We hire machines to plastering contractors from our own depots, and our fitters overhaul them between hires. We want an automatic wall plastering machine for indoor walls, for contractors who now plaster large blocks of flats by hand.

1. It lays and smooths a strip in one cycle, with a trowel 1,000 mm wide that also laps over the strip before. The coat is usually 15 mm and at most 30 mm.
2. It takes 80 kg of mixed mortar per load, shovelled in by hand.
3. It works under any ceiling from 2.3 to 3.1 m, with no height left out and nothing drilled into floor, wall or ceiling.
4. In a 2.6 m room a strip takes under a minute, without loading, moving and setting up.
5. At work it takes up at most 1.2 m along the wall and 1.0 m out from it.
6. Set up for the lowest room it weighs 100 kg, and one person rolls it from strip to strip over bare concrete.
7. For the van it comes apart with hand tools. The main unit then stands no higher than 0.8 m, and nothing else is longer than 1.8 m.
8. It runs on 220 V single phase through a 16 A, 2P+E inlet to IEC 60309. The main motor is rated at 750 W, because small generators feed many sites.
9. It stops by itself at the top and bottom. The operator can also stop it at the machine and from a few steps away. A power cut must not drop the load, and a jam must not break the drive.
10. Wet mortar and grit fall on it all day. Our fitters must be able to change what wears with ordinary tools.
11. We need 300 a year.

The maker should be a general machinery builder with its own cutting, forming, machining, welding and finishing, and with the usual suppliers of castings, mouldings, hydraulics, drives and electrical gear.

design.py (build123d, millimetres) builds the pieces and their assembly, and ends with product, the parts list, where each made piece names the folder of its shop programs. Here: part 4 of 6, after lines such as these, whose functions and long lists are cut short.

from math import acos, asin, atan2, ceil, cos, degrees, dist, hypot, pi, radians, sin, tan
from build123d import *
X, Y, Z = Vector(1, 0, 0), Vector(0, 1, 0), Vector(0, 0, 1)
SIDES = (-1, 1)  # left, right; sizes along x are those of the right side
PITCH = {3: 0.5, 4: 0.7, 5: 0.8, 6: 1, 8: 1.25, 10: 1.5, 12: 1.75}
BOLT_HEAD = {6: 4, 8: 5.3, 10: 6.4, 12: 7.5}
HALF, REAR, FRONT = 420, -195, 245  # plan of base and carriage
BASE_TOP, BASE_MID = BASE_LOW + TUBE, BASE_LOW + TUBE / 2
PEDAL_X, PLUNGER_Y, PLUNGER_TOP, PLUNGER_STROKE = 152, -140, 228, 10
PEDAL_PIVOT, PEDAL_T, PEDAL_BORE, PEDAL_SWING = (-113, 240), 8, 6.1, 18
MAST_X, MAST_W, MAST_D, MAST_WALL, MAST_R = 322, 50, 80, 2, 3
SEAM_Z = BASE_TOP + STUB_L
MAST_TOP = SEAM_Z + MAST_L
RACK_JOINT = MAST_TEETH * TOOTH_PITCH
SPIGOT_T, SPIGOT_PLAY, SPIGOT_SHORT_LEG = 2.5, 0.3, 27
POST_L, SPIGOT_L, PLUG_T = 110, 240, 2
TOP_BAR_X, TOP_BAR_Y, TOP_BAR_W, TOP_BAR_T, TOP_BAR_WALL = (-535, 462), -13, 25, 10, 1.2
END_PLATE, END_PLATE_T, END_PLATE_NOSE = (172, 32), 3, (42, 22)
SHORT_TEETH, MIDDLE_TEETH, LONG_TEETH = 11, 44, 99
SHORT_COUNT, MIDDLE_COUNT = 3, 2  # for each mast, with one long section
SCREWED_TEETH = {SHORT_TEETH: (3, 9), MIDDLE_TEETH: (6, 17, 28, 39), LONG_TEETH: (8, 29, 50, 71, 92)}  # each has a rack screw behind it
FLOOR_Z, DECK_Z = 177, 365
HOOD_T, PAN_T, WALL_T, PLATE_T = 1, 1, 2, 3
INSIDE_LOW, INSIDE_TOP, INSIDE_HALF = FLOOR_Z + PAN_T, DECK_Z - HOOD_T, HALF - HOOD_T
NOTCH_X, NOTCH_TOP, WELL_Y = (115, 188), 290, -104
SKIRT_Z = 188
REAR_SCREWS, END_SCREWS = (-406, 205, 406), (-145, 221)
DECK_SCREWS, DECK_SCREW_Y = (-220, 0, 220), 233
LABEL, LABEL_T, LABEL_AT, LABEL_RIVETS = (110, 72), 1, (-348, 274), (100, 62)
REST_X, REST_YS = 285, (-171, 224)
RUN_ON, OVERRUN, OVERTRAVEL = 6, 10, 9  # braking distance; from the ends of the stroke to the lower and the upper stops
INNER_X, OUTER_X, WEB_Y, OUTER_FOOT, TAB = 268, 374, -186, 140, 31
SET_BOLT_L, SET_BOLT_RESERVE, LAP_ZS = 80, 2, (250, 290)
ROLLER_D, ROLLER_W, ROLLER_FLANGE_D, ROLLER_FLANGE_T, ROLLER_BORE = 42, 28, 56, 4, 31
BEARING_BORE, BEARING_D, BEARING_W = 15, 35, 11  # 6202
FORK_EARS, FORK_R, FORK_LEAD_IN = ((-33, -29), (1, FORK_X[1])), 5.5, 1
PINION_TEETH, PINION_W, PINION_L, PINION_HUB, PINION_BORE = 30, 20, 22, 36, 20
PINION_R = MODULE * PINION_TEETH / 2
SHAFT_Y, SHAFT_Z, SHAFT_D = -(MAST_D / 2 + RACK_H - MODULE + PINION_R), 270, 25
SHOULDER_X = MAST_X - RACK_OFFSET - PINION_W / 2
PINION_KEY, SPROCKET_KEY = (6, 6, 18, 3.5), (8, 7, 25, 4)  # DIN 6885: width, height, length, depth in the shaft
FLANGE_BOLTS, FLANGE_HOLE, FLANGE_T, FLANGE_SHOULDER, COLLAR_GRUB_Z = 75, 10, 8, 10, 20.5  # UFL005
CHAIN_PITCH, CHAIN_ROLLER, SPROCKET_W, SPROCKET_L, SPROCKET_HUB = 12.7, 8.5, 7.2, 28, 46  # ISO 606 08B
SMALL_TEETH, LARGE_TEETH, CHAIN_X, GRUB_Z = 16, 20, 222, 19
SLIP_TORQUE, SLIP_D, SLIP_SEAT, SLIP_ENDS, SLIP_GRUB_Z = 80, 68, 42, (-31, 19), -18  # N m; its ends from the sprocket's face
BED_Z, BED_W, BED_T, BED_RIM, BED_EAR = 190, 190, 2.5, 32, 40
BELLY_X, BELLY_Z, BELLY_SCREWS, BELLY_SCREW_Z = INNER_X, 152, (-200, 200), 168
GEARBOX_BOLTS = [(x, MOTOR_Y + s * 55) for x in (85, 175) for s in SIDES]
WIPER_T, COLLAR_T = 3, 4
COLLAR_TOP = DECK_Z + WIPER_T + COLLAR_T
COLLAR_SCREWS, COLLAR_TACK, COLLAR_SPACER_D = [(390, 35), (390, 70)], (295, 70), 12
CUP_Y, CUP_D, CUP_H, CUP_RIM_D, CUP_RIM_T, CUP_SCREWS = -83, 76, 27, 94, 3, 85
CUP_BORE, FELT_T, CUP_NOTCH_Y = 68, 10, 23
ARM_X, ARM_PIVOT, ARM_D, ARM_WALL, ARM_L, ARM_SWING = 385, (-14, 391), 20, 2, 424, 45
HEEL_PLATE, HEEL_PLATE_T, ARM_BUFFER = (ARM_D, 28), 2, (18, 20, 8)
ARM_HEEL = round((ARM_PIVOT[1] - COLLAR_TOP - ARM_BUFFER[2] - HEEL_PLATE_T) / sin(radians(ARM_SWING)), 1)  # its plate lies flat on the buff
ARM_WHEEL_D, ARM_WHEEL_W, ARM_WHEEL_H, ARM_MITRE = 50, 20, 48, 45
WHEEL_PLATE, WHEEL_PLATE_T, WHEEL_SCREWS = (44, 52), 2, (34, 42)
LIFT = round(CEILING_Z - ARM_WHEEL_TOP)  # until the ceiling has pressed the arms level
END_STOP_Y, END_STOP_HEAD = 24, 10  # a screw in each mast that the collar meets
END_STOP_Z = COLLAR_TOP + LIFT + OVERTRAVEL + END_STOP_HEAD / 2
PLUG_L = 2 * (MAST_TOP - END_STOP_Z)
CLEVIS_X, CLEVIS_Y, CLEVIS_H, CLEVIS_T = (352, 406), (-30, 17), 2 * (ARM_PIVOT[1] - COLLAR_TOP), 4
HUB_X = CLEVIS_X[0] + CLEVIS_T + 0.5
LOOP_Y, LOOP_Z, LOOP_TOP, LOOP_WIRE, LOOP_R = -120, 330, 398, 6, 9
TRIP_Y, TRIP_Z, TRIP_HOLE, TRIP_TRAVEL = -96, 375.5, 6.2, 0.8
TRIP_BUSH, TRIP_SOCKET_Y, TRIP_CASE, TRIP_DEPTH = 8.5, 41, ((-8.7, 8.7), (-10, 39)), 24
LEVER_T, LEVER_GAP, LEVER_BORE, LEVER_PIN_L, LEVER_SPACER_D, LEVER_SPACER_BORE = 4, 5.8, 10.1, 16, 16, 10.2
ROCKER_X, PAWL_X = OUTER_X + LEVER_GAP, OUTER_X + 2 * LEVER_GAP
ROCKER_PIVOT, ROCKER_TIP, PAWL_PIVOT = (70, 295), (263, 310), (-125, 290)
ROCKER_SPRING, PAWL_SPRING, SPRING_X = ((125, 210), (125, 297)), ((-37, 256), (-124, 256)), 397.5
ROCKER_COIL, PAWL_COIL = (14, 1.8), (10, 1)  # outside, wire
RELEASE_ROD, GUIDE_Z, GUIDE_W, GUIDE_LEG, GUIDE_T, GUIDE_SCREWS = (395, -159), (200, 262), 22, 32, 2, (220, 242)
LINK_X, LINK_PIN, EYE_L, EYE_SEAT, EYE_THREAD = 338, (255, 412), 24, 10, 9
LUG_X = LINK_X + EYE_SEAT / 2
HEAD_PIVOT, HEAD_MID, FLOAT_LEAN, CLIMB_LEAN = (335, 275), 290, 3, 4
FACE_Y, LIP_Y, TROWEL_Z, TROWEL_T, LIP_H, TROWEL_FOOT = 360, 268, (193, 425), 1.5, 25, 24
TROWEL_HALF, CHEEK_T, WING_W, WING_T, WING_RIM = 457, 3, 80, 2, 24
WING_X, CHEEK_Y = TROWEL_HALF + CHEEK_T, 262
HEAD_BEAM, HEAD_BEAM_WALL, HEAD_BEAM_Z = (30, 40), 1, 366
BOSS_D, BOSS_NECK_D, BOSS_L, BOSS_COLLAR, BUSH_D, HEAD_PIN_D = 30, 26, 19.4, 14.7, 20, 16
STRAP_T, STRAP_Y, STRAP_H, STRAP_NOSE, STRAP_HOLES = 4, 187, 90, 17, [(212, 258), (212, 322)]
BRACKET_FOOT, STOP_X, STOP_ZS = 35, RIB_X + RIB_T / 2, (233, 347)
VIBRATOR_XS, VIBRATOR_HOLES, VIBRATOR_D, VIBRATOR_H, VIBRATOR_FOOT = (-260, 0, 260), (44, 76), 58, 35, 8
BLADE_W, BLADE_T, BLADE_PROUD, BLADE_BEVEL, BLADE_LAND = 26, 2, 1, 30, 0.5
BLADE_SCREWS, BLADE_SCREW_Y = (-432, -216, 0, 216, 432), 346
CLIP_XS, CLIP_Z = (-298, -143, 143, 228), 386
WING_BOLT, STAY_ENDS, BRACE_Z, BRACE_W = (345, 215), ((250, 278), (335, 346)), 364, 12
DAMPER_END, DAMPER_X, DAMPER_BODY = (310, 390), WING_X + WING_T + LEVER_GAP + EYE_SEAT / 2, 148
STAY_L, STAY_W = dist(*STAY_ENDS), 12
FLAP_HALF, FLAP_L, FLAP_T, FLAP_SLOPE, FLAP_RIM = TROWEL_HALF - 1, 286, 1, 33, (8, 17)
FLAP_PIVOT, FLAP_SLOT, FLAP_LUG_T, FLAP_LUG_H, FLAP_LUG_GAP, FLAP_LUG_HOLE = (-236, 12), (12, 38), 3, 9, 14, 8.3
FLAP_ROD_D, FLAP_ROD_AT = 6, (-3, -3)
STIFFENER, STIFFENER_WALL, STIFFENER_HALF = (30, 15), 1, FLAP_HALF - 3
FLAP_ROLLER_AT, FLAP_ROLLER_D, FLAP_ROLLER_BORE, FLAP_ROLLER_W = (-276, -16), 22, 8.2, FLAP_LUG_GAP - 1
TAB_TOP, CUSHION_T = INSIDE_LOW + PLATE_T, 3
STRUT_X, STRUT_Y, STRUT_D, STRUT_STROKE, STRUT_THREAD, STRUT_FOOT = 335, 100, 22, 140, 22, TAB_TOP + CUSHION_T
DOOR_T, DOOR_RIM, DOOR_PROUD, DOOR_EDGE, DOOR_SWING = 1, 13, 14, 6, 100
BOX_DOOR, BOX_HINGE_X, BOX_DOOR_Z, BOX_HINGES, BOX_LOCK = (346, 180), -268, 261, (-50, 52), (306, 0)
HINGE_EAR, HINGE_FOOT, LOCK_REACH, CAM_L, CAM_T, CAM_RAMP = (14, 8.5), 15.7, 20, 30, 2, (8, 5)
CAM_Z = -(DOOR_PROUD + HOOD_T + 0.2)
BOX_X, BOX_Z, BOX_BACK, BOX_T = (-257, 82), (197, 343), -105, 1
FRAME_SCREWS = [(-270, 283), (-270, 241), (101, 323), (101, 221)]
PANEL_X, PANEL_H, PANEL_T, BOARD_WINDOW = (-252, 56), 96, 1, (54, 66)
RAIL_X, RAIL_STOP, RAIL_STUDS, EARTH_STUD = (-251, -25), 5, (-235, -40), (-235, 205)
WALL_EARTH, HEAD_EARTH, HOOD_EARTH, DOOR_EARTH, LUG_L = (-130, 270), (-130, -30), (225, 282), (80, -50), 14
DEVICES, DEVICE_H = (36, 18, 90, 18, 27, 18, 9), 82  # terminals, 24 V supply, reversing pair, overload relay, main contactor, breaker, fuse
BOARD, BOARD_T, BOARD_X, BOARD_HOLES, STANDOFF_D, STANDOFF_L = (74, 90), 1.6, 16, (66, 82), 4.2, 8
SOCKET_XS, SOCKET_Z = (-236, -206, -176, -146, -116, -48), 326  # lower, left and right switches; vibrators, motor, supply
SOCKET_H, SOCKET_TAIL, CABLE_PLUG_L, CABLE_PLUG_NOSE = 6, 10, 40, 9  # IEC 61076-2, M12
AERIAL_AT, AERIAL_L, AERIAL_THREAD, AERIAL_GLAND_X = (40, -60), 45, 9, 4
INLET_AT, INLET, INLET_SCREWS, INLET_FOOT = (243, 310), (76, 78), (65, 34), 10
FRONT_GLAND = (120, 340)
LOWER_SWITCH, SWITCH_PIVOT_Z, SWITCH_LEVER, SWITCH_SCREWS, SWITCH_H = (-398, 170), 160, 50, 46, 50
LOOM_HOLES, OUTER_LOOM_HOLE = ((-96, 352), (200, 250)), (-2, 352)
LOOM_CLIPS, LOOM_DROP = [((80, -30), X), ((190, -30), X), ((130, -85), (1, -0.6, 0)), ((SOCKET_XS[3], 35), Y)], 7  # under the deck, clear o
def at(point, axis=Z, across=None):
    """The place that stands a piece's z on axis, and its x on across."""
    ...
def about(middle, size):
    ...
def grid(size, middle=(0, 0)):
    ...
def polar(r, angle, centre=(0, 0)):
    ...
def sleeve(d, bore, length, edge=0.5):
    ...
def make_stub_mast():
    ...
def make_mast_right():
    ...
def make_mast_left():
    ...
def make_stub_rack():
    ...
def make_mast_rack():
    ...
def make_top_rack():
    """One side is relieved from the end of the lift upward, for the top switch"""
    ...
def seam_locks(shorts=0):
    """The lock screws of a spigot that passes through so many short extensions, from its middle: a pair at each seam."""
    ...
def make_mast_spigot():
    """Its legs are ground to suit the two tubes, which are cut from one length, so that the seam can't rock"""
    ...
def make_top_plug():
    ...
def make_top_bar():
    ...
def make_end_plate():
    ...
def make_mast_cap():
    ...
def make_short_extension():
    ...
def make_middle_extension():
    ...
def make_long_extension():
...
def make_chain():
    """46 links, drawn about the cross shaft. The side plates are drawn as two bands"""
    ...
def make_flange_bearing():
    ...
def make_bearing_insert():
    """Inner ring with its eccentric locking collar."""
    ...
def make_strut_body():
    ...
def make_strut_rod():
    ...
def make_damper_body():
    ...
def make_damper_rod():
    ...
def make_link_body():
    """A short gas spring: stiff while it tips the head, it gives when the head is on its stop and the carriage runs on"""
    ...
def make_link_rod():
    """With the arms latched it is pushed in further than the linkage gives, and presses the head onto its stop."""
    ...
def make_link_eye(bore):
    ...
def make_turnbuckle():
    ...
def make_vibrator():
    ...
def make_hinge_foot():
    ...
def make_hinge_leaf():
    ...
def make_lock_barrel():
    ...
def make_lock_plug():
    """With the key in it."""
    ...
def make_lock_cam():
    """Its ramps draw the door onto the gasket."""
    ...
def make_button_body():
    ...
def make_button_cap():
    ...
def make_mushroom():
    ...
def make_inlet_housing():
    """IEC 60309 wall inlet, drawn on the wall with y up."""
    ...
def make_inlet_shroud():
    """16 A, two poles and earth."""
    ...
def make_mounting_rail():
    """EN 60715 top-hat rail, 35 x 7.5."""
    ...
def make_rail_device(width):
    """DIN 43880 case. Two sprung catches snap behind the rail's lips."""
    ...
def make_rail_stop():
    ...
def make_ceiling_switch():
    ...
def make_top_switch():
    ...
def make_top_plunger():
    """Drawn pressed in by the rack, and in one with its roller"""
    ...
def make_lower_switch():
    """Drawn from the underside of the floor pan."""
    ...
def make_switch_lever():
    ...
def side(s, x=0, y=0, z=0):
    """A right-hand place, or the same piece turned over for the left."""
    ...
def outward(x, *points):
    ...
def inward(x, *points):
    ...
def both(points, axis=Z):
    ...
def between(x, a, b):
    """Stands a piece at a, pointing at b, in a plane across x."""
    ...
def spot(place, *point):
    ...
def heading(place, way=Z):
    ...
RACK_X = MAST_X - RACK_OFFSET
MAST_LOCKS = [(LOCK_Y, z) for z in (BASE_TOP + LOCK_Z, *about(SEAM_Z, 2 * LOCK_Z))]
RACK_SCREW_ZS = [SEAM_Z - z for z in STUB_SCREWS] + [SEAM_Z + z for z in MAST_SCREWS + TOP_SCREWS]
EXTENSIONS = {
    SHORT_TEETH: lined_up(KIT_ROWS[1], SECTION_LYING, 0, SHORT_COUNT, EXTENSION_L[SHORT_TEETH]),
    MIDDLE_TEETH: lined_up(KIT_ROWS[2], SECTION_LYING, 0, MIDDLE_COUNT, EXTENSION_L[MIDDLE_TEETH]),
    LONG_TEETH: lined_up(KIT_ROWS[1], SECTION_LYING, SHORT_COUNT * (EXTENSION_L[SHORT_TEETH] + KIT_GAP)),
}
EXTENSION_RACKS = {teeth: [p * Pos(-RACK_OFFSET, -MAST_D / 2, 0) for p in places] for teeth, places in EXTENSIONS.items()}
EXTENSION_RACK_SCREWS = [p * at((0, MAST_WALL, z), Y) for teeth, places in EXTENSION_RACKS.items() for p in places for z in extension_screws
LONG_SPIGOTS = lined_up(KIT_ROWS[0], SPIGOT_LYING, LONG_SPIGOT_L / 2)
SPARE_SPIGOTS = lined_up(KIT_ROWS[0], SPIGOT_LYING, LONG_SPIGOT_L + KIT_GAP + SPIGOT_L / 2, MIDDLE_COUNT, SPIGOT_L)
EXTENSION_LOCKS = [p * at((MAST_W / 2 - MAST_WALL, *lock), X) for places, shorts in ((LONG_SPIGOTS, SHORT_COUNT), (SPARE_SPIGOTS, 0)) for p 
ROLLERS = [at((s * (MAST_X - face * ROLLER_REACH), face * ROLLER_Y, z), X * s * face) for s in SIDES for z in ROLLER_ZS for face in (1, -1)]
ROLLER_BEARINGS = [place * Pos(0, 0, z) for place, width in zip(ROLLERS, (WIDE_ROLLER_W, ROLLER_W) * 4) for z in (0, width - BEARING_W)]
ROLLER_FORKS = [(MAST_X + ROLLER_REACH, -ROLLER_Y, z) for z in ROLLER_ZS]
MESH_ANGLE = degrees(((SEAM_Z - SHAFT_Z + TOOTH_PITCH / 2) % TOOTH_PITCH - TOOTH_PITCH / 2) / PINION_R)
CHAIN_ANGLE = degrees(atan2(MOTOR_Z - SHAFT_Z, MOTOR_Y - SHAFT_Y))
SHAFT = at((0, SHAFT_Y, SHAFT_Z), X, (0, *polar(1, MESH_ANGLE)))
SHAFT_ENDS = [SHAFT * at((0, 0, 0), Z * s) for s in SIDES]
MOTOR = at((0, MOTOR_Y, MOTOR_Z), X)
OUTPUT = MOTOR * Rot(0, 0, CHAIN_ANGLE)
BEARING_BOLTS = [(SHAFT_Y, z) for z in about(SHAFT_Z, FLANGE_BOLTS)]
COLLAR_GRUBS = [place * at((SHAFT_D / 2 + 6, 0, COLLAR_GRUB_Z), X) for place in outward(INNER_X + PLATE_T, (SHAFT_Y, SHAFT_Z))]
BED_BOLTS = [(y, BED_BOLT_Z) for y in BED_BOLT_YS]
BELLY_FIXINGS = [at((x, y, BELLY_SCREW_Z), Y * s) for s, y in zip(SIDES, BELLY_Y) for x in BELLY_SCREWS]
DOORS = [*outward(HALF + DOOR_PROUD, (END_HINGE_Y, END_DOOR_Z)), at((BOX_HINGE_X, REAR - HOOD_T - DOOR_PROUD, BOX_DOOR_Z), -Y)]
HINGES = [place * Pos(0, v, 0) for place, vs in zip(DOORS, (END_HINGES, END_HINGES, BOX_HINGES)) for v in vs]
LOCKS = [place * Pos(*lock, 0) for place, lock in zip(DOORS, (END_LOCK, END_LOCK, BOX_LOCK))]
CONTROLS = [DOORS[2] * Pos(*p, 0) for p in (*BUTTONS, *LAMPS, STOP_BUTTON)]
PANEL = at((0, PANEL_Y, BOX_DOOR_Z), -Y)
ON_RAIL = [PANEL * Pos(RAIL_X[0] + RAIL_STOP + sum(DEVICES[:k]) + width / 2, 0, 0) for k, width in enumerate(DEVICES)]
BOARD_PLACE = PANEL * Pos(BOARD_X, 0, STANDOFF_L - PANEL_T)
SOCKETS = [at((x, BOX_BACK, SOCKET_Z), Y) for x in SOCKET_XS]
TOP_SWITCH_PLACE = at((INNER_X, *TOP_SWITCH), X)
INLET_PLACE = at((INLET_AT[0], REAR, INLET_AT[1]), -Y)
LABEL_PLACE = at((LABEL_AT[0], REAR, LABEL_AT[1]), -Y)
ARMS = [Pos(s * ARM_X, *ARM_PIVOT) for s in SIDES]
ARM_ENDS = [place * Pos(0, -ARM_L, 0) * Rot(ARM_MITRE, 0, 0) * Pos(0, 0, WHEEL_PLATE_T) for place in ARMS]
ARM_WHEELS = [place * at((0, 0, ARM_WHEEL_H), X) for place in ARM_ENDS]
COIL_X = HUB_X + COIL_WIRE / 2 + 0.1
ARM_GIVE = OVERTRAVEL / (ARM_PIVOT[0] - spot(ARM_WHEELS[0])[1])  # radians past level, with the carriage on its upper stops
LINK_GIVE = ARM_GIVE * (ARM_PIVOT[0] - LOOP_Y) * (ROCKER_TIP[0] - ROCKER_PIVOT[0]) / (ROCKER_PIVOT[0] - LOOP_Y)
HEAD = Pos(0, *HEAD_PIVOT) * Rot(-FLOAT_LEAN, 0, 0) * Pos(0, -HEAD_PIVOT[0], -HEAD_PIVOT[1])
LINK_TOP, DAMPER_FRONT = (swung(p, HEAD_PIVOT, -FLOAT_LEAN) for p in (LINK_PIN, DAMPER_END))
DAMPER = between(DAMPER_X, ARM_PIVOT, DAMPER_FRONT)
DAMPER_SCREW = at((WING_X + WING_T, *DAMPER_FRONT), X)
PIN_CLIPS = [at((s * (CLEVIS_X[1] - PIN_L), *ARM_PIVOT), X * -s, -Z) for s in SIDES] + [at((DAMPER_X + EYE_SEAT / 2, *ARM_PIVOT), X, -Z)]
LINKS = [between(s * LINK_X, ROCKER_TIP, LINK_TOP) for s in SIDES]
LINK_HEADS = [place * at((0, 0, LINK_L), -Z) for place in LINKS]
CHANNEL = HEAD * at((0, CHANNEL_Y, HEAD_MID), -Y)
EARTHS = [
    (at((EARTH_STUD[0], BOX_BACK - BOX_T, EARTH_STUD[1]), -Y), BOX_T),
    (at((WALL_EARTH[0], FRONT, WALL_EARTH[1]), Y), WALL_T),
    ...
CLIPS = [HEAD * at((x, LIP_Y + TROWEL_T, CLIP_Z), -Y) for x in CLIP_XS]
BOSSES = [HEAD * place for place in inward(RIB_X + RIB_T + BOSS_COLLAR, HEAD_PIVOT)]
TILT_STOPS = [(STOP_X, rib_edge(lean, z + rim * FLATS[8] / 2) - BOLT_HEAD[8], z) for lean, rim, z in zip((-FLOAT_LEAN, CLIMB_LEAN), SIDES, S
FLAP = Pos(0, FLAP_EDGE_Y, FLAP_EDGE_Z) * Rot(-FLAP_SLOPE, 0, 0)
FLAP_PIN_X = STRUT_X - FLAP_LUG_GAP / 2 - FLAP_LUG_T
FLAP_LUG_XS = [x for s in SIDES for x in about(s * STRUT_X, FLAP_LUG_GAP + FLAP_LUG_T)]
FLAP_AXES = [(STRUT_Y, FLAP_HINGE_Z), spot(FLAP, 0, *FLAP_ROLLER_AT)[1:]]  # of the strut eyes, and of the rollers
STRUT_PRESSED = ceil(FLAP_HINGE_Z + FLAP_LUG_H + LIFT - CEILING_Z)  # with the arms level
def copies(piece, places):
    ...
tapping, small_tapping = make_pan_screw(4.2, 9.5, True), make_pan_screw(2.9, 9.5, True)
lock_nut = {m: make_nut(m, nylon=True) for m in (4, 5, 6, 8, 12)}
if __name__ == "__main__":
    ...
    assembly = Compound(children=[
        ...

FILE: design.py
        at((PEDAL_X - 12, *PEDAL_PIVOT), X) * make_pin(6, 0, 24),  # Pedal pin-1
        *copies(make_stub_mast(), [side(-1, MAST_X, 0, SEAM_Z), side(1, MAST_X, 0, BASE_TOP)]),  # Stub mast
        *copies(make_stub_rack(), [Pos(s * RACK_X, -MAST_D / 2, SEAM_Z) * Rot(0, 180, 0) for s in SIDES]),  # Stub rack
        Pos(-MAST_X, 0, SEAM_Z) * make_mast_left(),  # Mast left-1
        Pos(MAST_X, 0, SEAM_Z) * make_mast_right(),  # Mast right-1
        *copies(make_mast_rack(), both([(RACK_X, -MAST_D / 2, SEAM_Z)])),  # Mast rack
        *copies(make_top_rack(), both([(RACK_X, -MAST_D / 2, SEAM_Z + RACK_JOINT)])),  # Top rack
        *copies(make_cap_screw(5, 8), both([(RACK_X, MAST_WALL - MAST_D / 2, z) for z in RACK_SCREW_ZS], Y)),  # Rack screw
        *copies(make_mast_spigot(), [side(s, MAST_X, 0, SEAM_Z) for s in SIDES]),  # Mast spigot
        *copies(make_clinch_nut(), inward(MAST_X + MAST_W / 2 - MAST_WALL - SPIGOT_T, *MAST_LOCKS)),  # Mast nut
        *copies(make_button_screw(6, 8), outward(MAST_X + MAST_W / 2, *MAST_LOCKS)),  # Mast screw
        Pos(0, TOP_BAR_Y, MAST_TOP + TOP_BAR_T / 2) * make_top_bar(),  # Top bar-1
        *copies(make_top_plug(), [side(s, MAST_X, 0, MAST_TOP - PLUG_L / 2) for s in SIDES]),  # Top plug
        *copies(make_clinch_nut(), inward(MAST_X + MAST_W / 2 - MAST_WALL - PLUG_T, (END_STOP_Y, END_STOP_Z))),  # Top nut
        *copies(make_cap_screw(6, 10), outward(MAST_X + MAST_W / 2, (END_STOP_Y, END_STOP_Z))),  # End stop screw
        *copies(make_end_plate(), [Pos(x, TOP_BAR_Y - TOP_BAR_W / 2, MAST_TOP + TOP_BAR_T) for x in (TOP_BAR_X[0] - END_PLATE_T, TOP_BAR_X[1])]),  # End plate
        *copies(make_mast_cap(), both([(MAST_X, TOP_BAR_Y, MAST_TOP + TOP_BAR_T)])),  # Mast cap
        *copies(make_short_extension(), EXTENSIONS[SHORT_TEETH]),  # Short extension
        *copies(make_middle_extension(), EXTENSIONS[MIDDLE_TEETH]),  # Middle extension
        *copies(make_long_extension(), EXTENSIONS[LONG_TEETH]),  # Long extension
        *copies(make_short_rack(), EXTENSION_RACKS[SHORT_TEETH]),  # Short rack
        *copies(make_middle_rack(), EXTENSION_RACKS[MIDDLE_TEETH]),  # Middle rack
        *copies(make_long_rack(), EXTENSION_RACKS[LONG_TEETH]),  # Long rack
        *copies(make_cap_screw(5, 8), EXTENSION_RACK_SCREWS),  # Extension rack screw
        *copies(make_long_spigot(), LONG_SPIGOTS),  # Long spigot
        *copies(make_mast_spigot(), SPARE_SPIGOTS),  # Mast spigot
        *copies(make_clinch_nut(), [p * at((0, 0, -SPIGOT_T), -Z) for p in EXTENSION_LOCKS]),  # Extension nut
        *copies(make_button_screw(6, 8), EXTENSION_LOCKS),  # Extension screw
        Pos(0, 0, BED_Z) * make_motor_bed(),  # Motor bed-1
        Location() * make_inner_plate_left(),  # Inner plate left-1
        Location() * make_inner_plate_right(),  # Inner plate right-1
        Location() * make_outer_plate_left(),  # Outer plate left-1
        Location() * make_outer_plate_right(),  # Outer plate right-1
        *copies(make_hex_bolt(6, 16), inward(INNER_X - BED_T, *BED_BOLTS)),  # Bed bolt
        *copies(lock_nut[6], outward(INNER_X + PLATE_T, *BED_BOLTS)),  # Bed nut
        *copies(make_grommet(), [*outward(INNER_X, LOOM_HOLES[0]), *outward(OUTER_X - PLATE_T, OUTER_LOOM_HOLE), at((-INNER_X, *LOOM_HOLES[1]), -X)]),  # Grommet
        *copies(make_roller(), ROLLERS[1::2]),  # Roller
        *copies(make_front_roller(), ROLLERS[:4:2]),  # Front roller
        *copies(make_guide_roller(), ROLLERS[4::2]),  # Guide roller
        *copies(make_bearing_outer(), ROLLER_BEARINGS),  # Bearing outer ring
        *copies(make_bearing_inner(), ROLLER_BEARINGS),  # Bearing inner ring
        *copies(make_roller_axle(), outward(INNER_X + PLATE_T, *AXLES)),  # Roller axle
        *copies(make_axle_spacer(), outward(INNER_X + PLATE_T, *AXLES)),  # Axle spacer
        *copies(make_button_screw(8, 16), inward(INNER_X, *AXLES) + outward(OUTER_X, *AXLES)),  # Axle screw
        *copies(make_roller_fork(), [side(s, *p) for s in SIDES for p in ROLLER_FORKS]),  # Roller fork
        *copies(make_fork_axle(), [p * Pos(0, 0, -FORK_EARS[1][1]) for p in ROLLERS[1::2]]),  # Fork axle
        *copies(make_washer(15.1, 21, 1), [p * Pos(0, 0, z) for p in ROLLERS[1::2] for z in (-1, ROLLER_W)]),  # Shim washer
        *copies(make_set_screw(5, 6), [side(s, *p) * Pos(sum(FORK_EARS[1]) / 2, 0, BEARING_BORE / 2 + 6) for s in SIDES for p in ROLLER_FORKS]),  # Fork set screw
        *copies(make_button_screw(10, SET_BOLT_L), both([(x, WEB_Y - SET_BOLT_RESERVE, z) for x, z in SET_BOLTS], -Y)),  # Roller bolt
        *copies(make_clinch_nut(10), both([(x, WEB_Y + 2 * PLATE_T, z) for x, z in SET_BOLTS], Y)),  # Roller nut
        *copies(make_button_screw(6, 14), both([(x, WEB_Y, z) for x, z in LAP_SCREWS], -Y)),  # Lap screw
        *copies(lock_nut[6], both([(x, WEB_Y + 2 * PLATE_T, z) for x, z in LAP_SCREWS], Y)),  # Lap nut
        *copies(make_flange_bearing(), outward(INNER_X + PLATE_T, (SHAFT_Y, SHAFT_Z))),  # Flange bearing
        *copies(make_bearing_insert(), outward(INNER_X + PLATE_T, (SHAFT_Y, SHAFT_Z))),  # Bearing insert
        *copies(make_set_screw(5, 6), COLLAR_GRUBS),  # Collar set screw
        *copies(make_shoulder_screw(FLANGE_HOLE, FLANGE_SHOULDER), outward(INNER_X + PLATE_T + FLANGE_T - FLANGE_SHOULDER, *BEARING_BOLTS)),  # Bearing screw
        *copies(lock_nut[8], inward(INNER_X, *BEARING_BOLTS)),  # Bearing nut
        SHAFT * make_cross_shaft(),  # Cross shaft-1
        *copies(make_pinion(), [p * Pos(0, 0, SHOULDER_X) for p in SHAFT_ENDS]),  # Pinion
        *copies(make_key(PINION_BORE, PINION_KEY), [SHAFT * Pos(0, 0, seat[0]) for seat in SHAFT_KEYS[:2]]),  # Pinion key
        *copies(make_washer(8.4, 24, 2), [p * Pos(0, 0, SHOULDER_X + PINION_L) for p in SHAFT_ENDS]),  # Pinion washer
        *copies(make_cap_screw(8, 16), [p * Pos(0, 0, SHOULDER_X + PINION_L + 2) for p in SHAFT_ENDS]),  # Pinion screw
        SHAFT * Pos(0, 0, CHAIN_X) * make_slip_hub(),  # Slip hub-1
        SHAFT * Pos(0, 0, CHAIN_X) * make_slip_nut(),  # Slip nut-1
        SHAFT * Pos(0, 0, CHAIN_X) * make_large_sprocket(CHAIN_ANGLE - MESH_ANGLE),  # Large sprocket-1
        OUTPUT * Pos(0, 0, CHAIN_X) * make_small_sprocket(),  # Small sprocket-1
        OUTPUT * Pos(0, 0, CHAIN_X + SPROCKET_L) * make_washer(10.5, 30, 2.5),  # Sprocket washer-1
        OUTPUT * Pos(0, 0, CHAIN_X + SPROCKET_L + 2.5) * make_hex_bolt(10, 20),  # Sprocket bolt-1
        *copies(make_key(SHAFT_D, SPROCKET_KEY), [SHAFT * Pos(0, 0, SHAFT_KEYS[2][0]), OUTPUT * Pos(0, 0, OUTPUT_KEY[0])]),  # Sprocket key
        *copies(make_set_screw(6, 10), [p * at((0, SHAFT_D / 2 + 10, CHAIN_X + z), Y) for p, z in ((SHAFT, SLIP_GRUB_Z), (OUTPUT, GRUB_Z))]),  # Sprocket set screw
        at((CHAIN_X, SHAFT_Y, SHAFT_Z), X, (0, *polar(1, CHAIN_ANGLE))) * make_chain(),  # Chain-1
        MOTOR * make_gearbox_case(),  # Gearbox case-1
        OUTPUT * make_gearbox_output(),  # Gearbox output-1
        MOTOR * make_motor_stator(),  # Motor stator-1
        MOTOR * make_motor_rotor(),  # Motor rotor-1
        MOTOR * make_motor_brake(),  # Motor brake-1
        MOTOR * make_fan_cowl(),  # Fan cowl-1
        *copies(make_washer(10.5, 20, 2), [at((*p, BED_Z - BED_T), -Z) for p in GEARBOX_BOLTS]),  # Gearbox washer
        *copies(make_hex_bolt(10, 20), [at((*p, BED_Z - BED_T - 2), -Z) for p in GEARBOX_BOLTS]),  # Gearbox bolt
        Pos(0, 0, FLOOR_Z) * make_floor_pan(),  # Floor pan-1
        Pos(0, 0, BELLY_Z) * make_belly_cover(),  # Belly cover-1
        *copies(make_button_screw(6, 8), BELLY_FIXINGS),  # Belly screw
        *copies(make_clinch_nut(), [p * at((0, 0, -PAN_T - BED_T), -Z) for p in BELLY_FIXINGS]),  # Belly nut
        Location() * make_pedal_well(),  # Pedal well-1
        Pos(NOTCH_X[0], 0, 0) * make_well_side(),  # Well side-1
        *copies(make_hex_bolt(10, 45), both([(REST_X, y, BASE_TOP + OVERRUN + BOLT_HEAD[10]) for y in REST_YS], -Z)),  # Rest bolt
        *copies(make_nut(10), both([(REST_X, y, FLOOR_Z) for y in REST_YS], -Z) + both([(REST_X, y, TAB_TOP) for y in REST_YS])),  # Rest nut
        Location() * make_front_wall(),  # Front wall-1
        *copies(make_button_screw(6, 14), both([(x, FRONT, z) for x, z in WALL_BOLTS], Y)),  # Wall screw
        *copies(lock_nut[6], both([(x, FRONT - WALL_T - PLATE_T, z) for x, z in WALL_BOLTS], -Y)),  # Wall nut
        Location() * make_hood(),  # Hood-1
        *copies(tapping, [*[at((x, REAR, SKIRT_Z), -Y) for x in REAR_SCREWS], *outward(HALF, *[(y, SKIRT_Z) for y in END_SCREWS]), *[Pos(x, DECK_SCREW_Y, DECK_Z) for x in DECK_SCREWS]]),  # Hood screw
        LABEL_PLACE * make_rating_plate(),  # Rating plate-1
        *copies(make_rivet(LABEL_T + HOOD_T), [LABEL_PLACE * Pos(*p, LABEL_T) for p in grid(LABEL_RIVETS)]),  # Plate rivet
        *copies(make_end_door(), DOORS[:2]),  # End door
        DOORS[2] * make_control_door(),  # Control door-1
        DOORS[2] * Pos(0, 0, -DOOR_T) * make_door_gasket(),  # Door gasket-1
        *copies(make_hinge_foot(), HINGES),  # Hinge foot
        *copies(make_hinge_leaf(), HINGES),  # Hinge leaf
        *copies(small_tapping, [p * Pos(0, s * HINGE_FOOT, 3 - DOOR_PROUD) for p in HINGES for s in SIDES]),  # Hinge screw
        *copies(make_pan_screw(2.9, 6.5, True), [p * Pos(HINGE_EAR[0], s * HINGE_EAR[1], 2) for p in HINGES for s in SIDES]),  # Door screw
        *copies(make_lock_barrel(), LOCKS),  # Lock barrel
        *copies(make_lock_plug(), LOCKS),  # Lock plug
        *copies(make_nut(16, 8), [p * at((0, 0, -DOOR_T), -Z) for p in LOCKS]),  # Lock nut
        *copies(make_lock_cam(), [p * Pos(0, 0, CAM_Z) for p in LOCKS]),  # Lock cam
        *copies(make_pan_screw(4, 8), [p * at((0, 0, CAM_Z - CAM_T), -Z) for p in LOCKS]),  # Cam screw
        *copies(make_button_body(), CONTROLS[:4]),  # Push button
        *copies(make_button_body(), CONTROLS[4:6]),  # Pilot lamp
        CONTROLS[6] * make_button_body(),  # Stop button-1
        *copies(make_button_cap(), [CONTROLS[0], CONTROLS[2]]),  # Green cap
        *copies(make_button_cap(), [CONTROLS[1], CONTROLS[3]]),  # Red cap
        CONTROLS[4] * make_button_cap(),  # Red lens-1
        CONTROLS[5] * make_button_cap(),  # Green lens-1
        CONTROLS[6] * make_mushroom(),  # Mushroom-1
        *copies(make_washer(22, 28, 6), [p * at((0, 0, -DOOR_T), -Z) for p in CONTROLS]),  # Panel nut
        Location() * make_control_box(),  # Control box-1
        Pos(0, REAR, 0) * make_box_frame(),  # Box frame-1
        *copies(tapping, [at((x, REAR - HOOD_T, z), -Y) for x, z in FRAME_SCREWS]),  # Box screw
        *copies(make_pin(4, 0, 8), [at((x, BOX_BACK, BOX_DOOR_Z), -Y) for x in RAIL_STUDS]),  # Box stud
        *copies(make_nut(4), [PANEL * Pos(x, 0, 1) for x in RAIL_STUDS]),  # Box nut
        *copies(make_pin(4, 0, 8), [p * Pos(0, 0, -t) for p, t in EARTHS[:-1]]),  # Earth stud
        EARTHS[-1][0] * Pos(0, 0, -DOOR_T) * make_pin(4, 0, 8),  # Door stud-1
        *copies(make_washer(4.3, 8, 0.5), [p for p, _ in EARTHS]),  # Earth washer
        *copies(make_earth_lug(), [p * Pos(0, 0, 0.5) for p, _ in EARTHS]),  # Earth lug
        *copies(make_nut(4), [p * Pos(0, 0, 1.3) for p, _ in EARTHS]),  # Earth nut
        PANEL * make_switchgear_plate(),  # Switchgear plate-1
        PANEL * make_mounting_rail(),  # Mounting rail-1
        *copies(make_rail_stop(), [PANEL * Pos(x - s * RAIL_STOP / 2, 0, 0) for s, x in zip(SIDES, RAIL_X)]),  # Rail stop
        ON_RAIL[0] * make_rail_device(DEVICES[0]),  # Terminal block-1
        ON_RAIL[1] * make_rail_device(DEVICES[1]),  # Power supply-1
        ON_RAIL[2] * make_rail_device(DEVICES[2]),  # Reversing contactor-1
        ON_RAIL[3] * make_rail_device(DEVICES[3]),  # Overload relay-1
        ON_RAIL[4] * make_rail_device(DEVICES[4]),  # Main contactor-1
        ON_RAIL[5] * make_rail_device(DEVICES[5]),  # Breaker-1
        ON_RAIL[6] * make_rail_device(DEVICES[6]),  # Fuse holder-1

        *copies(make_washer(3, STANDOFF_D, STANDOFF_L), [PANEL * Pos(*p, -PANEL_T) for p in grid(BOARD_HOLES, (BOARD_X, 0))]),  # Standoff
        BOARD_PLACE * make_relay_board(),  # Relay board-1
        *copies(make_pan_screw(3, 6), [BOARD_PLACE * Pos(*p, BOARD_T) for p in grid(BOARD_HOLES)]),  # Board screw
        *copies(make_gland(), [at((AERIAL_GLAND_X, BOX_BACK, SOCKET_Z), Y), at((FRONT_GLAND[0], FRONT - WALL_T, FRONT_GLAND[1]), -Y)]),  # Gland
        *copies(make_nut(16, 8), [at((AERIAL_GLAND_X, BOX_BACK - BOX_T, SOCKET_Z), -Y), at((FRONT_GLAND[0], FRONT, FRONT_GLAND[1]), Y)]),  # Gland nut
        *copies(make_panel_socket(), SOCKETS[:3]),  # Signal socket
        *copies(make_panel_socket(), SOCKETS[3:]),  # Power socket
        *copies(make_nut(16, 8), [p * at((0, 0, -BOX_T), -Z) for p in SOCKETS]),  # Socket nut
        *copies(make_cable_plug(), [p * Pos(0, 0, SOCKET_H) for p in SOCKETS[:3]] + both([(ARM_X, TRIP_Y + TRIP_SOCKET_Y, OUTER_LOOM_HOLE[1])], Y)),  # Signal plug
        *copies(make_cable_plug(), [p * Pos(0, 0, SOCKET_H) for p in SOCKETS[3:]]),  # Power plug
        at((*AERIAL_AT, FLOOR_Z), -Z) * make_aerial(),  # Aerial-1
        Pos(*AERIAL_AT, INSIDE_LOW) * make_nut(12, 6),  # Aerial nut-1
        INLET_PLACE * make_inlet_housing(),  # Inlet housing-1
        INLET_PLACE * at((0, -INLET[1] / 2, 35), -Y) * make_inlet_shroud(),  # Inlet shroud-1
        *copies(make_pan_screw(4.2, 16, True), [INLET_PLACE * Pos(*p, INLET_FOOT) for p in grid(INLET_SCREWS)]),  # Inlet screw
        *copies(make_loom_clip(), [at((*p, INSIDE_TOP), -Z, way) for p, way in LOOM_CLIPS]),  # Loom clip
        *copies(make_ceiling_switch(), both([(ARM_X, TRIP_Y, INSIDE_TOP)])),  # Ceiling switch
        *copies(make_pin(7, -18, 0), both([(ARM_X, TRIP_Y, TRIP_Z)])),  # Switch plunger
        *copies(make_nut(12, 6), [*both([(ARM_X, TRIP_Y, DECK_Z)]), TOP_SWITCH_PLACE * Pos(0, 0, PLATE_T)]),  # Switch nut
        TOP_SWITCH_PLACE * make_top_switch(),  # Top switch-1
        TOP_SWITCH_PLACE * make_top_plunger(),  # Top plunger-1
        Pos(*LOWER_SWITCH, FLOOR_Z) * make_lower_switch(),  # Lower switch-1
        Pos(*LOWER_SWITCH, SWITCH_PIVOT_Z) * make_switch_lever(),  # Switch lever-1
        *copies(tapping, [at((LOWER_SWITCH[0], y, FLOOR_Z - 3), -Z) for y in about(LOWER_SWITCH[1], SWITCH_SCREWS)]),  # Switch screw
        *copies(make_wiper(), [side(s, z=DECK_Z + WIPER_T / 2) for s in SIDES]),  # Wiper
        *copies(make_collar(), [side(s, z=COLLAR_TOP - COLLAR_T / 2) for s in SIDES]),  # Collar
        *copies(make_washer(6.4, COLLAR_SPACER_D, WIPER_T), both([(*p, DECK_Z) for p in COLLAR_SCREWS])),  # Collar spacer
        *copies(make_button_screw(6, 16), both([(*p, COLLAR_TOP) for p in COLLAR_SCREWS])),  # Collar screw
        *copies(make_clinch_nut(), both([(*p, INSIDE_TOP - PLATE_T) for p in COLLAR_SCREWS], -Z)),  # Collar nut
        *copies(make_pan_screw(4.2, 13, True), both([(*COLLAR_TACK, COLLAR_TOP)])),  # Wiper screw
        *copies(make_oiler_cup(), both([(MAST_X, CUP_Y, DECK_Z)])),  # Oiler cup
        *copies(make_oil_felt(), [side(s, MAST_X, CUP_Y, DECK_Z + FELT_T * k) for s in SIDES for k in (0.5, 1.5)]),  # Oil felt
        *copies(small_tapping, both([(x, CUP_Y, DECK_Z + CUP_RIM_T) for x in about(MAST_X, CUP_SCREWS)])),  # Cup screw
        *copies(make_arm_clevis(), [side(s, 0, *ARM_PIVOT) for s in SIDES]),  # Arm clevis
        *copies(make_arm_tube(), ARMS),  # Arm tube
        *copies(make_arm_hub(), outward(HUB_X, ARM_PIVOT)),  # Arm hub
        *copies(make_arm_loop(), both([(ARM_X, LOOP_Y, LOOP_Z)])),  # Arm loop
        *copies(make_heel_plate(), [p * Pos(0, ARM_HEEL, 0) * Rot(ARM_SWING, 0, 0) for p in ARMS]),  # Heel plate
        *copies(make_arm_buffer(), both([(ARM_X, CLEVIS_Y[1] - CLEVIS_T - ARM_BUFFER[1] / 2, COLLAR_TOP)])),  # Arm buffer
        *copies(make_wheel_plate(), ARM_ENDS),  # Wheel plate
        *copies(make_wheel_bracket(), ARM_ENDS),  # Wheel bracket
        *copies(make_pan_screw(4, 10), [p * Pos(*q, 2) for p in ARM_ENDS for q in grid(WHEEL_SCREWS)]),  # Wheel screw
        *copies(lock_nut[4], [p * at((*q, -WHEEL_PLATE_T), -Z) for p in ARM_ENDS for q in grid(WHEEL_SCREWS)]),  # Wheel nut
        *copies(make_wheel(ARM_WHEEL_D, 6.2, ARM_WHEEL_W, 3), ARM_WHEELS),  # Arm wheel
        *copies(make_hex_bolt(6, 60), both([(ARM_X, TRIP_Y, TRIP_Z + 60)])),  # Trip bolt
        *copies(make_nut(6), [at((s * ARM_X, TRIP_Y, ARM_PIVOT[1] + up * ARM_D / 2), Z * up) for s in SIDES for up in SIDES]),  # Trip nut
        Pos(-COIL_X, *ARM_PIVOT) * make_arm_spring_left(),  # Arm spring left-1
        Pos(COIL_X, *ARM_PIVOT) * make_arm_spring_right(),  # Arm spring right-1
        at((-CLEVIS_X[1], *ARM_PIVOT), X) * make_arm_pin(),  # Arm pin-1
        at((CLEVIS_X[1], *ARM_PIVOT), -X) * make_damper_pin(),  # Damper pin-1
        *copies(make_pin_clip(), PIN_CLIPS),  # Pin clip
        *copies(make_rocker(), both([(ROCKER_X + LEVER_T / 2, 0, 0)])),  # Rocker
        *copies(make_pawl(), both([(PAWL_X + LEVER_T / 2, 0, 0)])),  # Pawl
        *copies(make_shoulder_screw(10, LEVER_PIN_L), outward(OUTER_X, ROCKER_PIVOT) + outward(OUTER_X, PAWL_PIVOT)),  # Lever pin
        *copies(lock_nut[8], inward(OUTER_X - PLATE_T, ROCKER_PIVOT) + inward(OUTER_X - PLATE_T, PAWL_PIVOT)),  # Lever nut
        *copies(make_lever_spacer(), outward(OUTER_X, ROCKER_PIVOT) + inward(OUTER_X + LEVER_PIN_L, ROCKER_PIVOT) + outward(OUTER_X, PAWL_PIVOT) + outward(ROCKER_X, PAWL_PIVOT)),  # Lever spacer
        DAMPER_SCREW * make_lever_spacer(),  # Lever spacer-9
        *copies(make_rocker_spring(), [between(s * SPRING_X, *ROCKER_SPRING) * Pos(0, 0, -(5 + ROCKER_COIL[1]) / 2) * Rot(0, 0, 90) for s in SIDES]),  # Rocker spring
        *copies(make_pawl_spring(), [between(s * SPRING_X, *PAWL_SPRING) * Pos(0, 0, -(5 + PAWL_COIL[1]) / 2) * Rot(0, 0, 90) for s in SIDES]),  # Pawl spring
        *copies(make_cap_screw(5, 40), outward(SPRING_X + 7.5, ROCKER_SPRING[0], PAWL_SPRING[0])),  # Anchor screw
        *copies(make_cap_screw(5, 30), outward(SPRING_X + 7.5, ROCKER_SPRING[1], PAWL_SPRING[1])),  # Spring screw
        *copies(make_nut(5), inward(OUTER_X - PLATE_T, ROCKER_SPRING[0], PAWL_SPRING[0]) + inward(ROCKER_X, ROCKER_SPRING[1]) + inward(PAWL_X, PAWL_SPRING[1])),  # Spring nut
        *copies(make_rod_guide(), [Pos(s * OUTER_X, RELEASE_ROD[1], 0) * Rot(0, 0, 180 * (s < 0)) for s in SIDES]),  # Rod guide
        *copies(make_button_screw(5, 12), outward(OUTER_X + GUIDE_T, *[(RELEASE_ROD[1], z) for z in GUIDE_SCREWS])),  # Guide screw
        *copies(lock_nut[5], inward(OUTER_X - PLATE_T, *[(RELEASE_ROD[1], z) for z in GUIDE_SCREWS])),  # Guide nut
        *copies(make_hex_bolt(8, 130), both([(*RELEASE_ROD, BASE_TOP + BOLT_HEAD[8])], -Z)),  # Release rod
        *copies(lock_nut[8], both([(*RELEASE_ROD, FLOOR_Z - OVERRUN - 0.5)], -Z)),  # Release nut
        *copies(make_tappet(), both([(*RELEASE_ROD, GUIDE_Z[1])])),  # Tappet
        at((0, *ROCKER_TIP), X) * make_link_bar(),  # Link bar-1
        *copies(make_link_sleeve(), outward(LUG_X, ROCKER_TIP)),  # Link sleeve
        *copies(make_button_screw(6, 14), outward(ROCKER_X + LEVER_T, ROCKER_TIP)),  # Bar screw
        *copies(make_link_body(), LINKS),  # Link body
        *copies(make_link_eye(8), LINK_HEADS),  # Link eye
        *copies(make_nut(6), [p * Pos(0, 0, EYE_L) for p in LINK_HEADS]),  # Rod nut
        *copies(make_link_rod(), LINKS),  # Link rod
        *copies(make_shoulder_screw(8, 10), inward(LUG_X, LINK_TOP)),  # Link pin
        *copies(lock_nut[6], outward(LUG_X + LEVER_T, LINK_TOP)),  # Link nut
        Pos(-HALF, 0, 0) * make_head_strap(),  # Head strap-1
        Pos(HALF, 0, 0) * make_head_bracket(),  # Head bracket-1
        *copies(make_hex_bolt(8, 20), [at((-HALF - STRAP_T, *p), -X) for p in STRAP_HOLES] + [at((STOP_X, FRONT + STRAP_T, z), Y) for _, z in STRAP_HOLES]),  # Strap bolt
        *copies(make_clinch_nut(8), [at((WALL_T - INSIDE_HALF, *p), X) for p in STRAP_HOLES]),  # Strap clinch nut
        *copies(lock_nut[8], [at((STOP_X, FRONT - WALL_T, z), -Y) for _, z in STRAP_HOLES]),  # Strap nut
        *copies(make_hex_bolt(8, 40), both(TILT_STOPS, Y)),  # Tilt stop
        *copies(make_nut(8), both([(STOP_X, FRONT, z) for z in STOP_ZS], Y) + both([(STOP_X, FRONT - WALL_T - PLATE_T, z) for z in STOP_ZS], -Y)),  # Stop nut
        *copies(make_shoulder_screw(HEAD_PIN_D, 20), inward(HALF, HEAD_PIVOT)),  # Head pin
        *copies(lock_nut[12], outward(HALF + STRAP_T, HEAD_PIVOT)),  # Head nut
        HEAD * make_trowel(),  # Trowel-1
        HEAD * Pos(-TROWEL_HALF, 0, 0) * make_cheek_left(),  # Cheek left-1
        HEAD * Pos(TROWEL_HALF, 0, 0) * make_cheek_right(),  # Cheek right-1
        HEAD * Pos(0, LIP_Y + TROWEL_T + HEAD_BEAM[0] / 2, CLIP_Z) * make_head_beam(),  # Head beam-1
        *copies(make_head_rib(), [HEAD * Pos(s * STOP_X, 0, 0) for s in SIDES]),  # Head rib
        *copies(make_pivot_boss(), BOSSES),  # Pivot boss
        *copies(sleeve(BUSH_D + 0.045, HEAD_PIN_D + 0.03, 16, 0.4), [p * Pos(0, 0, (BOSS_L - 16) / 2) for p in BOSSES]),  # Pivot bush
        *copies(make_link_lug(), [HEAD * Pos(s * (LUG_X + LEVER_T / 2), 0, 0) for s in SIDES]),  # Link lug
        CHANNEL * make_backing_channel(),  # Backing channel-1
        *copies(make_pin(6, 0, 18), [CHANNEL * Pos(*p, -TROWEL_T) for p in VIBRATOR_STUDS]),  # Vibrator stud
        *copies(make_vibrator(), [CHANNEL * Pos(x, 0, 0) for x in VIBRATOR_XS]),  # Vibrator
        *copies(lock_nut[6], [CHANNEL * Pos(*p, VIBRATOR_FOOT) for p in VIBRATOR_STUDS]),  # Vibrator nut
        *copies(make_cable_clip(), CLIPS),  # Cable clip
        *copies(tapping, [p * Pos(0, 0, 1.5) for p in CLIPS]),  # Clip screw
        HEAD * Pos(0, FACE_Y + BLADE_PROUD, TROWEL_Z[0] - BLADE_T) * make_blade(),  # Blade-1
        *copies(make_button_screw(5, 12), [HEAD * at((x, BLADE_SCREW_Y, TROWEL_Z[0] - BLADE_T), -Z) for x in BLADE_SCREWS]),  # Blade screw
        *copies(lock_nut[5], [HEAD * Pos(x, BLADE_SCREW_Y, TROWEL_Z[0] + TROWEL_T) for x in BLADE_SCREWS]),  # Blade nut
        HEAD * Pos(WING_X, 0, 0) * make_wing(),  # Wing-1
        HEAD * Pos(WING_X + WING_T, 0, BRACE_Z) * make_wing_brace(),  # Wing brace-1
        HEAD * at((WING_X + WING_T, *WING_BOLT), X) * make_hex_bolt(6, 16),  # Wing bolt-1
        HEAD * between(WING_X + WING_T + STAY_W / 2, *STAY_ENDS) * make_turnbuckle(),  # Turnbuckle-1
        HEAD * at((WING_X, *STAY_ENDS[0]), X) * make_washer(8.4, 24, WING_T),  # Stay washer-1
        *copies(make_hex_bolt(6, 25), [HEAD * at((WING_X + WING_T + STAY_W, *p), X) for p in STAY_ENDS]),  # Stay bolt
        *copies(lock_nut[6], [HEAD * at(p, -X) for p in ((TROWEL_HALF, *WING_BOLT), (TROWEL_HALF, *STAY_ENDS[0]), (WING_X, *STAY_ENDS[1]))]),  # Wing nut
        DAMPER * make_damper_body(),  # Damper body-1
        DAMPER * make_damper_rod(),  # Damper rod-1
        DAMPER_SCREW * make_shoulder_screw(10, LEVER_PIN_L),  # Damper screw-1
        HEAD * at((TROWEL_HALF, *DAMPER_END), -X) * make_nut(8),  # Damper nut-1
        *copies(make_strut_body(), both([(STRUT_X, STRUT_Y, STRUT_FOOT)])),  # Strut body
        *copies(make_strut_rod(), both([(STRUT_X, STRUT_Y, STRUT_FOOT)])),  # Strut rod
        *copies(make_washer(8.4, STRUT_D, CUSHION_T), both([(STRUT_X, STRUT_Y, TAB_TOP)]) + both([(STRUT_X, STRUT_Y, FLOOR_Z)], -Z)),  # Strut cushion
        *copies(make_washer(8.4, 24, 2), both([(STRUT_X, STRUT_Y, FLOOR_Z - CUSHION_T)], -Z)),  # Strut washer
        *copies(lock_nut[8], both([(STRUT_X, STRUT_Y, FLOOR_Z - CUSHION_T - 2)], -Z)),  # Strut nut
        FLAP * make_flap(),  # Flap-1
        FLAP * Pos(0, *FLAP_ROD_AT) * make_flap_rod(),  # Flap rod-1
        FLAP * Pos(0, STIFFENER[0] / 2 - FLAP_L, FLAP_T + STIFFENER[1] / 2) * make_flap_stiffener(),  # Flap stiffener-1
        *copies(make_flap_lug(), [FLAP * Pos(x, *FLAP_PIVOT) for x in FLAP_LUG_XS]),  # Flap lug
        *copies(make_roller_lug(), [FLAP * Pos(x, *FLAP_ROLLER_AT) for x in FLAP_LUG_XS]),  # Roller lug
        *copies(make_flap_roller(), outward(STRUT_X - FLAP_ROLLER_W / 2, FLAP_AXES[1])),  # Flap roller
        *copies(make_shoulder_screw(8, 20), [p for axis in FLAP_AXES for p in outward(FLAP_PIN_X, axis)]),  # Flap pin
        *copies(lock_nut[6], [p for axis in FLAP_AXES for p in inward(FLAP_PIN_X, axis)]),  # Flap nut
    ])

    # ------------------------------------------------------------ the product

    HANDS = (("left", -1, 1), ("right", 1, 2))  # name, side, number of the copy
    YELLOW, BLACK, ZINC, STAINLESS = "#f5ab00 paint", "#26262b paint", "zinc steel", "stainless steel"
    S235, S355, DC01, SS304, C45, FREE_CUTTING, ALUMINIUM = "mild steel S235", "structural steel S355", "steel DC01", "stainless steel 304", "steel C45", "free-cutting steel 11SMnPb30", "aluminium 6061-T6"

    def these(name, *numbers):
        return [f"{name}-{k}" for k in numbers]

    def each(count, *names):
        return [f"{name}-{k + 1}" for name in names for k in range(count)]

    def nth(k, *names):
        return [f"{name}-{k}" for name in names]

    def batch(name, k, size):
        """The k-th set of so many copies."""
        return these(name, *range((k - 1) * size + 1, k * size + 1))

    def shared_out(counts):
        """Running numbers, so many for each copy."""
        numbers = iter(range(1, sum(counts.values()) + 1))
        return {copy: [next(numbers) for _ in range(count)] for copy, count in counts.items()}

    def made(material, finish, *names, **more):
        return {name: {"folder": name.lower().replace(" ", "_"), "material": material, "finish": finish, **more} for name in names}

    def standard(what, *names, **more):
        return {name: {"bought": what, **more} for name in names}

    def unit(what, *parts):
        """The parts of a bought unit: name, material, finish, grams, threads."""
        return {name: {"bought": what, "material": material, "finish": finish, "grams": grams, **({"threads": threads} if threads else {})} for name, material, finish, grams, *threads in parts}

    def thread(d, start, way, length, male=False, pitch=None):
        return {"male": male, "d": d, "pitch": pitch or PITCH[d], "from": list(start), "to": list(Vector(start) + way * length)}

    def put(what, way=None, travel=0, *then):
        """One step of the order; with further moves, a path from its place outward."""
        step = {"put": [what] if isinstance(what, str) else what}
        if then:
            return {**step, "path": [list(Vector(way) * travel), *map(list, then)]}
        return {**step, "from": list(way), "travel": travel} if travel else step

    def group(name, *steps):
        return {"group": name, "steps": list(steps)}

    def joint(name, kind, on, point, axis, span=None, **more):
        return {"name": name, "type": kind, "on": on, "moves": more.pop("moves", name), "at": list(point), "axis": list(axis), **({"range": list(span)} if span else {}), **more}

    def joined(how, first, *others):
        return [[other, first, how] for other in others]

    def cable(d, *through, finish="black rubber"):
        return {"d": d, "finish": finish, "through": [[body, list(point), list(Vector(way).normalized())] for body, point, way in through]}

    def on(body, *through):
        return [(body, point, way) for point, way in through]

    def on_head(*through):
        return [("head", spot(HEAD, *point), heading(HEAD, Vector(way))) for point, way in through]

    def device_top(k, x=0, height=35):
        return spot(ON_RAIL[k], x, DEVICE_H / 2, height), Z

    def to_socket(k):
        return spot(SOCKETS[k], 0, 0, -SOCKET_TAIL), Y

    def from_plug(k, *through):
        return on("carriage", (spot(SOCKETS[k], 0, 0, SOCKET_H + CABLE_PLUG_L), Y), *through)

    def lug_mouth(k, way):
        return spot(EARTHS[k][0], LUG_L, 0, 2.7), heading(EARTHS[k][0], X * way)

    def rail_link(a, b, row, rise, pole):
        """One of the two wires between two devices on the rail."""
        start, end = (Vector(spot(ON_RAIL[k], pole * DEVICES[k] / 4, row * 32, 46)) for k in (a, b))
        way, lifted = (end - start).normalized(), Z * 3 * pole - Y * rise
        return cable(2.5, *on("carriage", (start, -Y), (start + lifted + way * 8, way), (end + lifted - way * 8, way), (end, Y)), finish="#8a4b2a plastic" if pole > 0 else "#2f6fd0 plastic")

    def door_loom(row, device, *bight):
        """From a row of the terminals to the first device of a row on the door."""
        terminal = [(spot(ON_RAIL[0], DEVICES[0] / 4, row * 32, height), -Y) for height in (48, 64)]
        return cable(5, *on("carriage", *terminal), *on("control door", *bight, (spot(DOORS[2], device[0] - 10, device[1], -20), X)))

    def clipped(k):
        point, way = LOOM_CLIPS[k]
        return (*point, INSIDE_TOP - LOOM_DROP), way

    def through_housing(s):
        """Through both grommets and past the mast, to the plug of an arm's switch."""
        (rear, z), (front, _), lane = LOOM_HOLES[0], OUTER_LOOM_HOLE, s * (OUTER_X - 16)
        grommets = [((s * x, y, z), X * s) for x, y in ((INNER_X - 4, rear), (MAST_X + 20, rear), (OUTER_X - PLATE_T, front), (OUTER_X, front))]
        return on("carriage", *grommets[:2], ((lane, rear + 16, z), Y), ((lane, front - 13, z), Y), *grommets[2:], ((s * ARM_X, TRIP_Y + TRIP_SOCKET_Y + CABLE_PLUG_L, z), -Y))

    def at_ceiling(run_on):
        """The head tipped over, and the carriage so far past the end of its stroke."""
        share = run_on / OVERTRAVEL
        arms = {f"{hand} arm": -degrees(ARM_GIVE) * share for hand, _, _ in HANDS}
        return {"lift": LIFT + run_on, "tilt": 0, "left link rod": LINK_GIVE * share, "left strut": STRUT_PRESSED + run_on, **arms}

    HEAD_UP, HEAD_BACK, FLAP_UP = Vector(heading(HEAD)), Vector(heading(HEAD, -Y)), Vector(heading(FLAP))
    ARMS_UP = {"lift": -OVERRUN, "left arm": ARM_SWING, "right arm": ARM_SWING}
    EARTH_GREEN = "#7fb023 plastic"
    G14 = 1.337  # pitch of G1/4
    LIFT_FORCE = 1000 * SLIP_TORQUE / PINION_R
    PUMP = each(1, "Pump body", "Pump plunger", "Pump spring", "Release lever", "Relief cap")
    GEARMOTOR = each(1, "Gearbox case", "Gearbox output", "Motor stator", "Motor rotor", "Motor brake", "Fan cowl")
    ROLLER_COPIES = [copy for pair in zip(each(2, "Front roller", "Guide roller"), each(4, "Roller")) for copy in pair]
    SWITCHGEAR = each(1, "Terminal block", "Power supply", "Reversing contactor", "Overload relay", "Main contactor", "Breaker", "Fuse holder") + each(2, "Rail stop")
    PANEL_DEVICES = list(zip(each(4, "Push button") + each(2, "Pilot lamp") + ["Stop button-1"], ("Green cap-1", "Red cap-1", "Green cap-2", "Red cap-2", "Red lens-1", "Green lens-1", "Mushroom-1")))
    BUTTON_THREAD = thread(22, (0, 0, 0), -Z, 14, True, 1)
    PLUG_THREAD = thread(12, (0, 0, 0), -Z, CABLE_PLUG_NOSE, True, 1)
    SOCKET_THREADS = thread(16, (0, 0, 0), -Z, SOCKET_TAIL, True, 1.5), thread(12, (0, 0, SOCKET_H), -Z, CABLE_PLUG_NOSE + 1, pitch=1)

    SECTIONS = [(size, k + 1, teeth) for size, teeth in zip(("Short", "Middle", "Long"), EXTENSIONS) for k in range(len(EXTENSIONS[teeth]))]
    SECTION_SCREWS = shared_out({f"{size} rack-{k}": len(SCREWED_TEETH[teeth]) for size, k, teeth in SECTIONS})
    SPIGOT_LOCKS = shared_out({copy: len(seam_locks(SHORT_COUNT)) for copy in each(2, "Long spigot")} | {f"Mast spigot-{k + 3}": len(seam_locks()) for k in range(len(SPARE_SPIGOTS))})
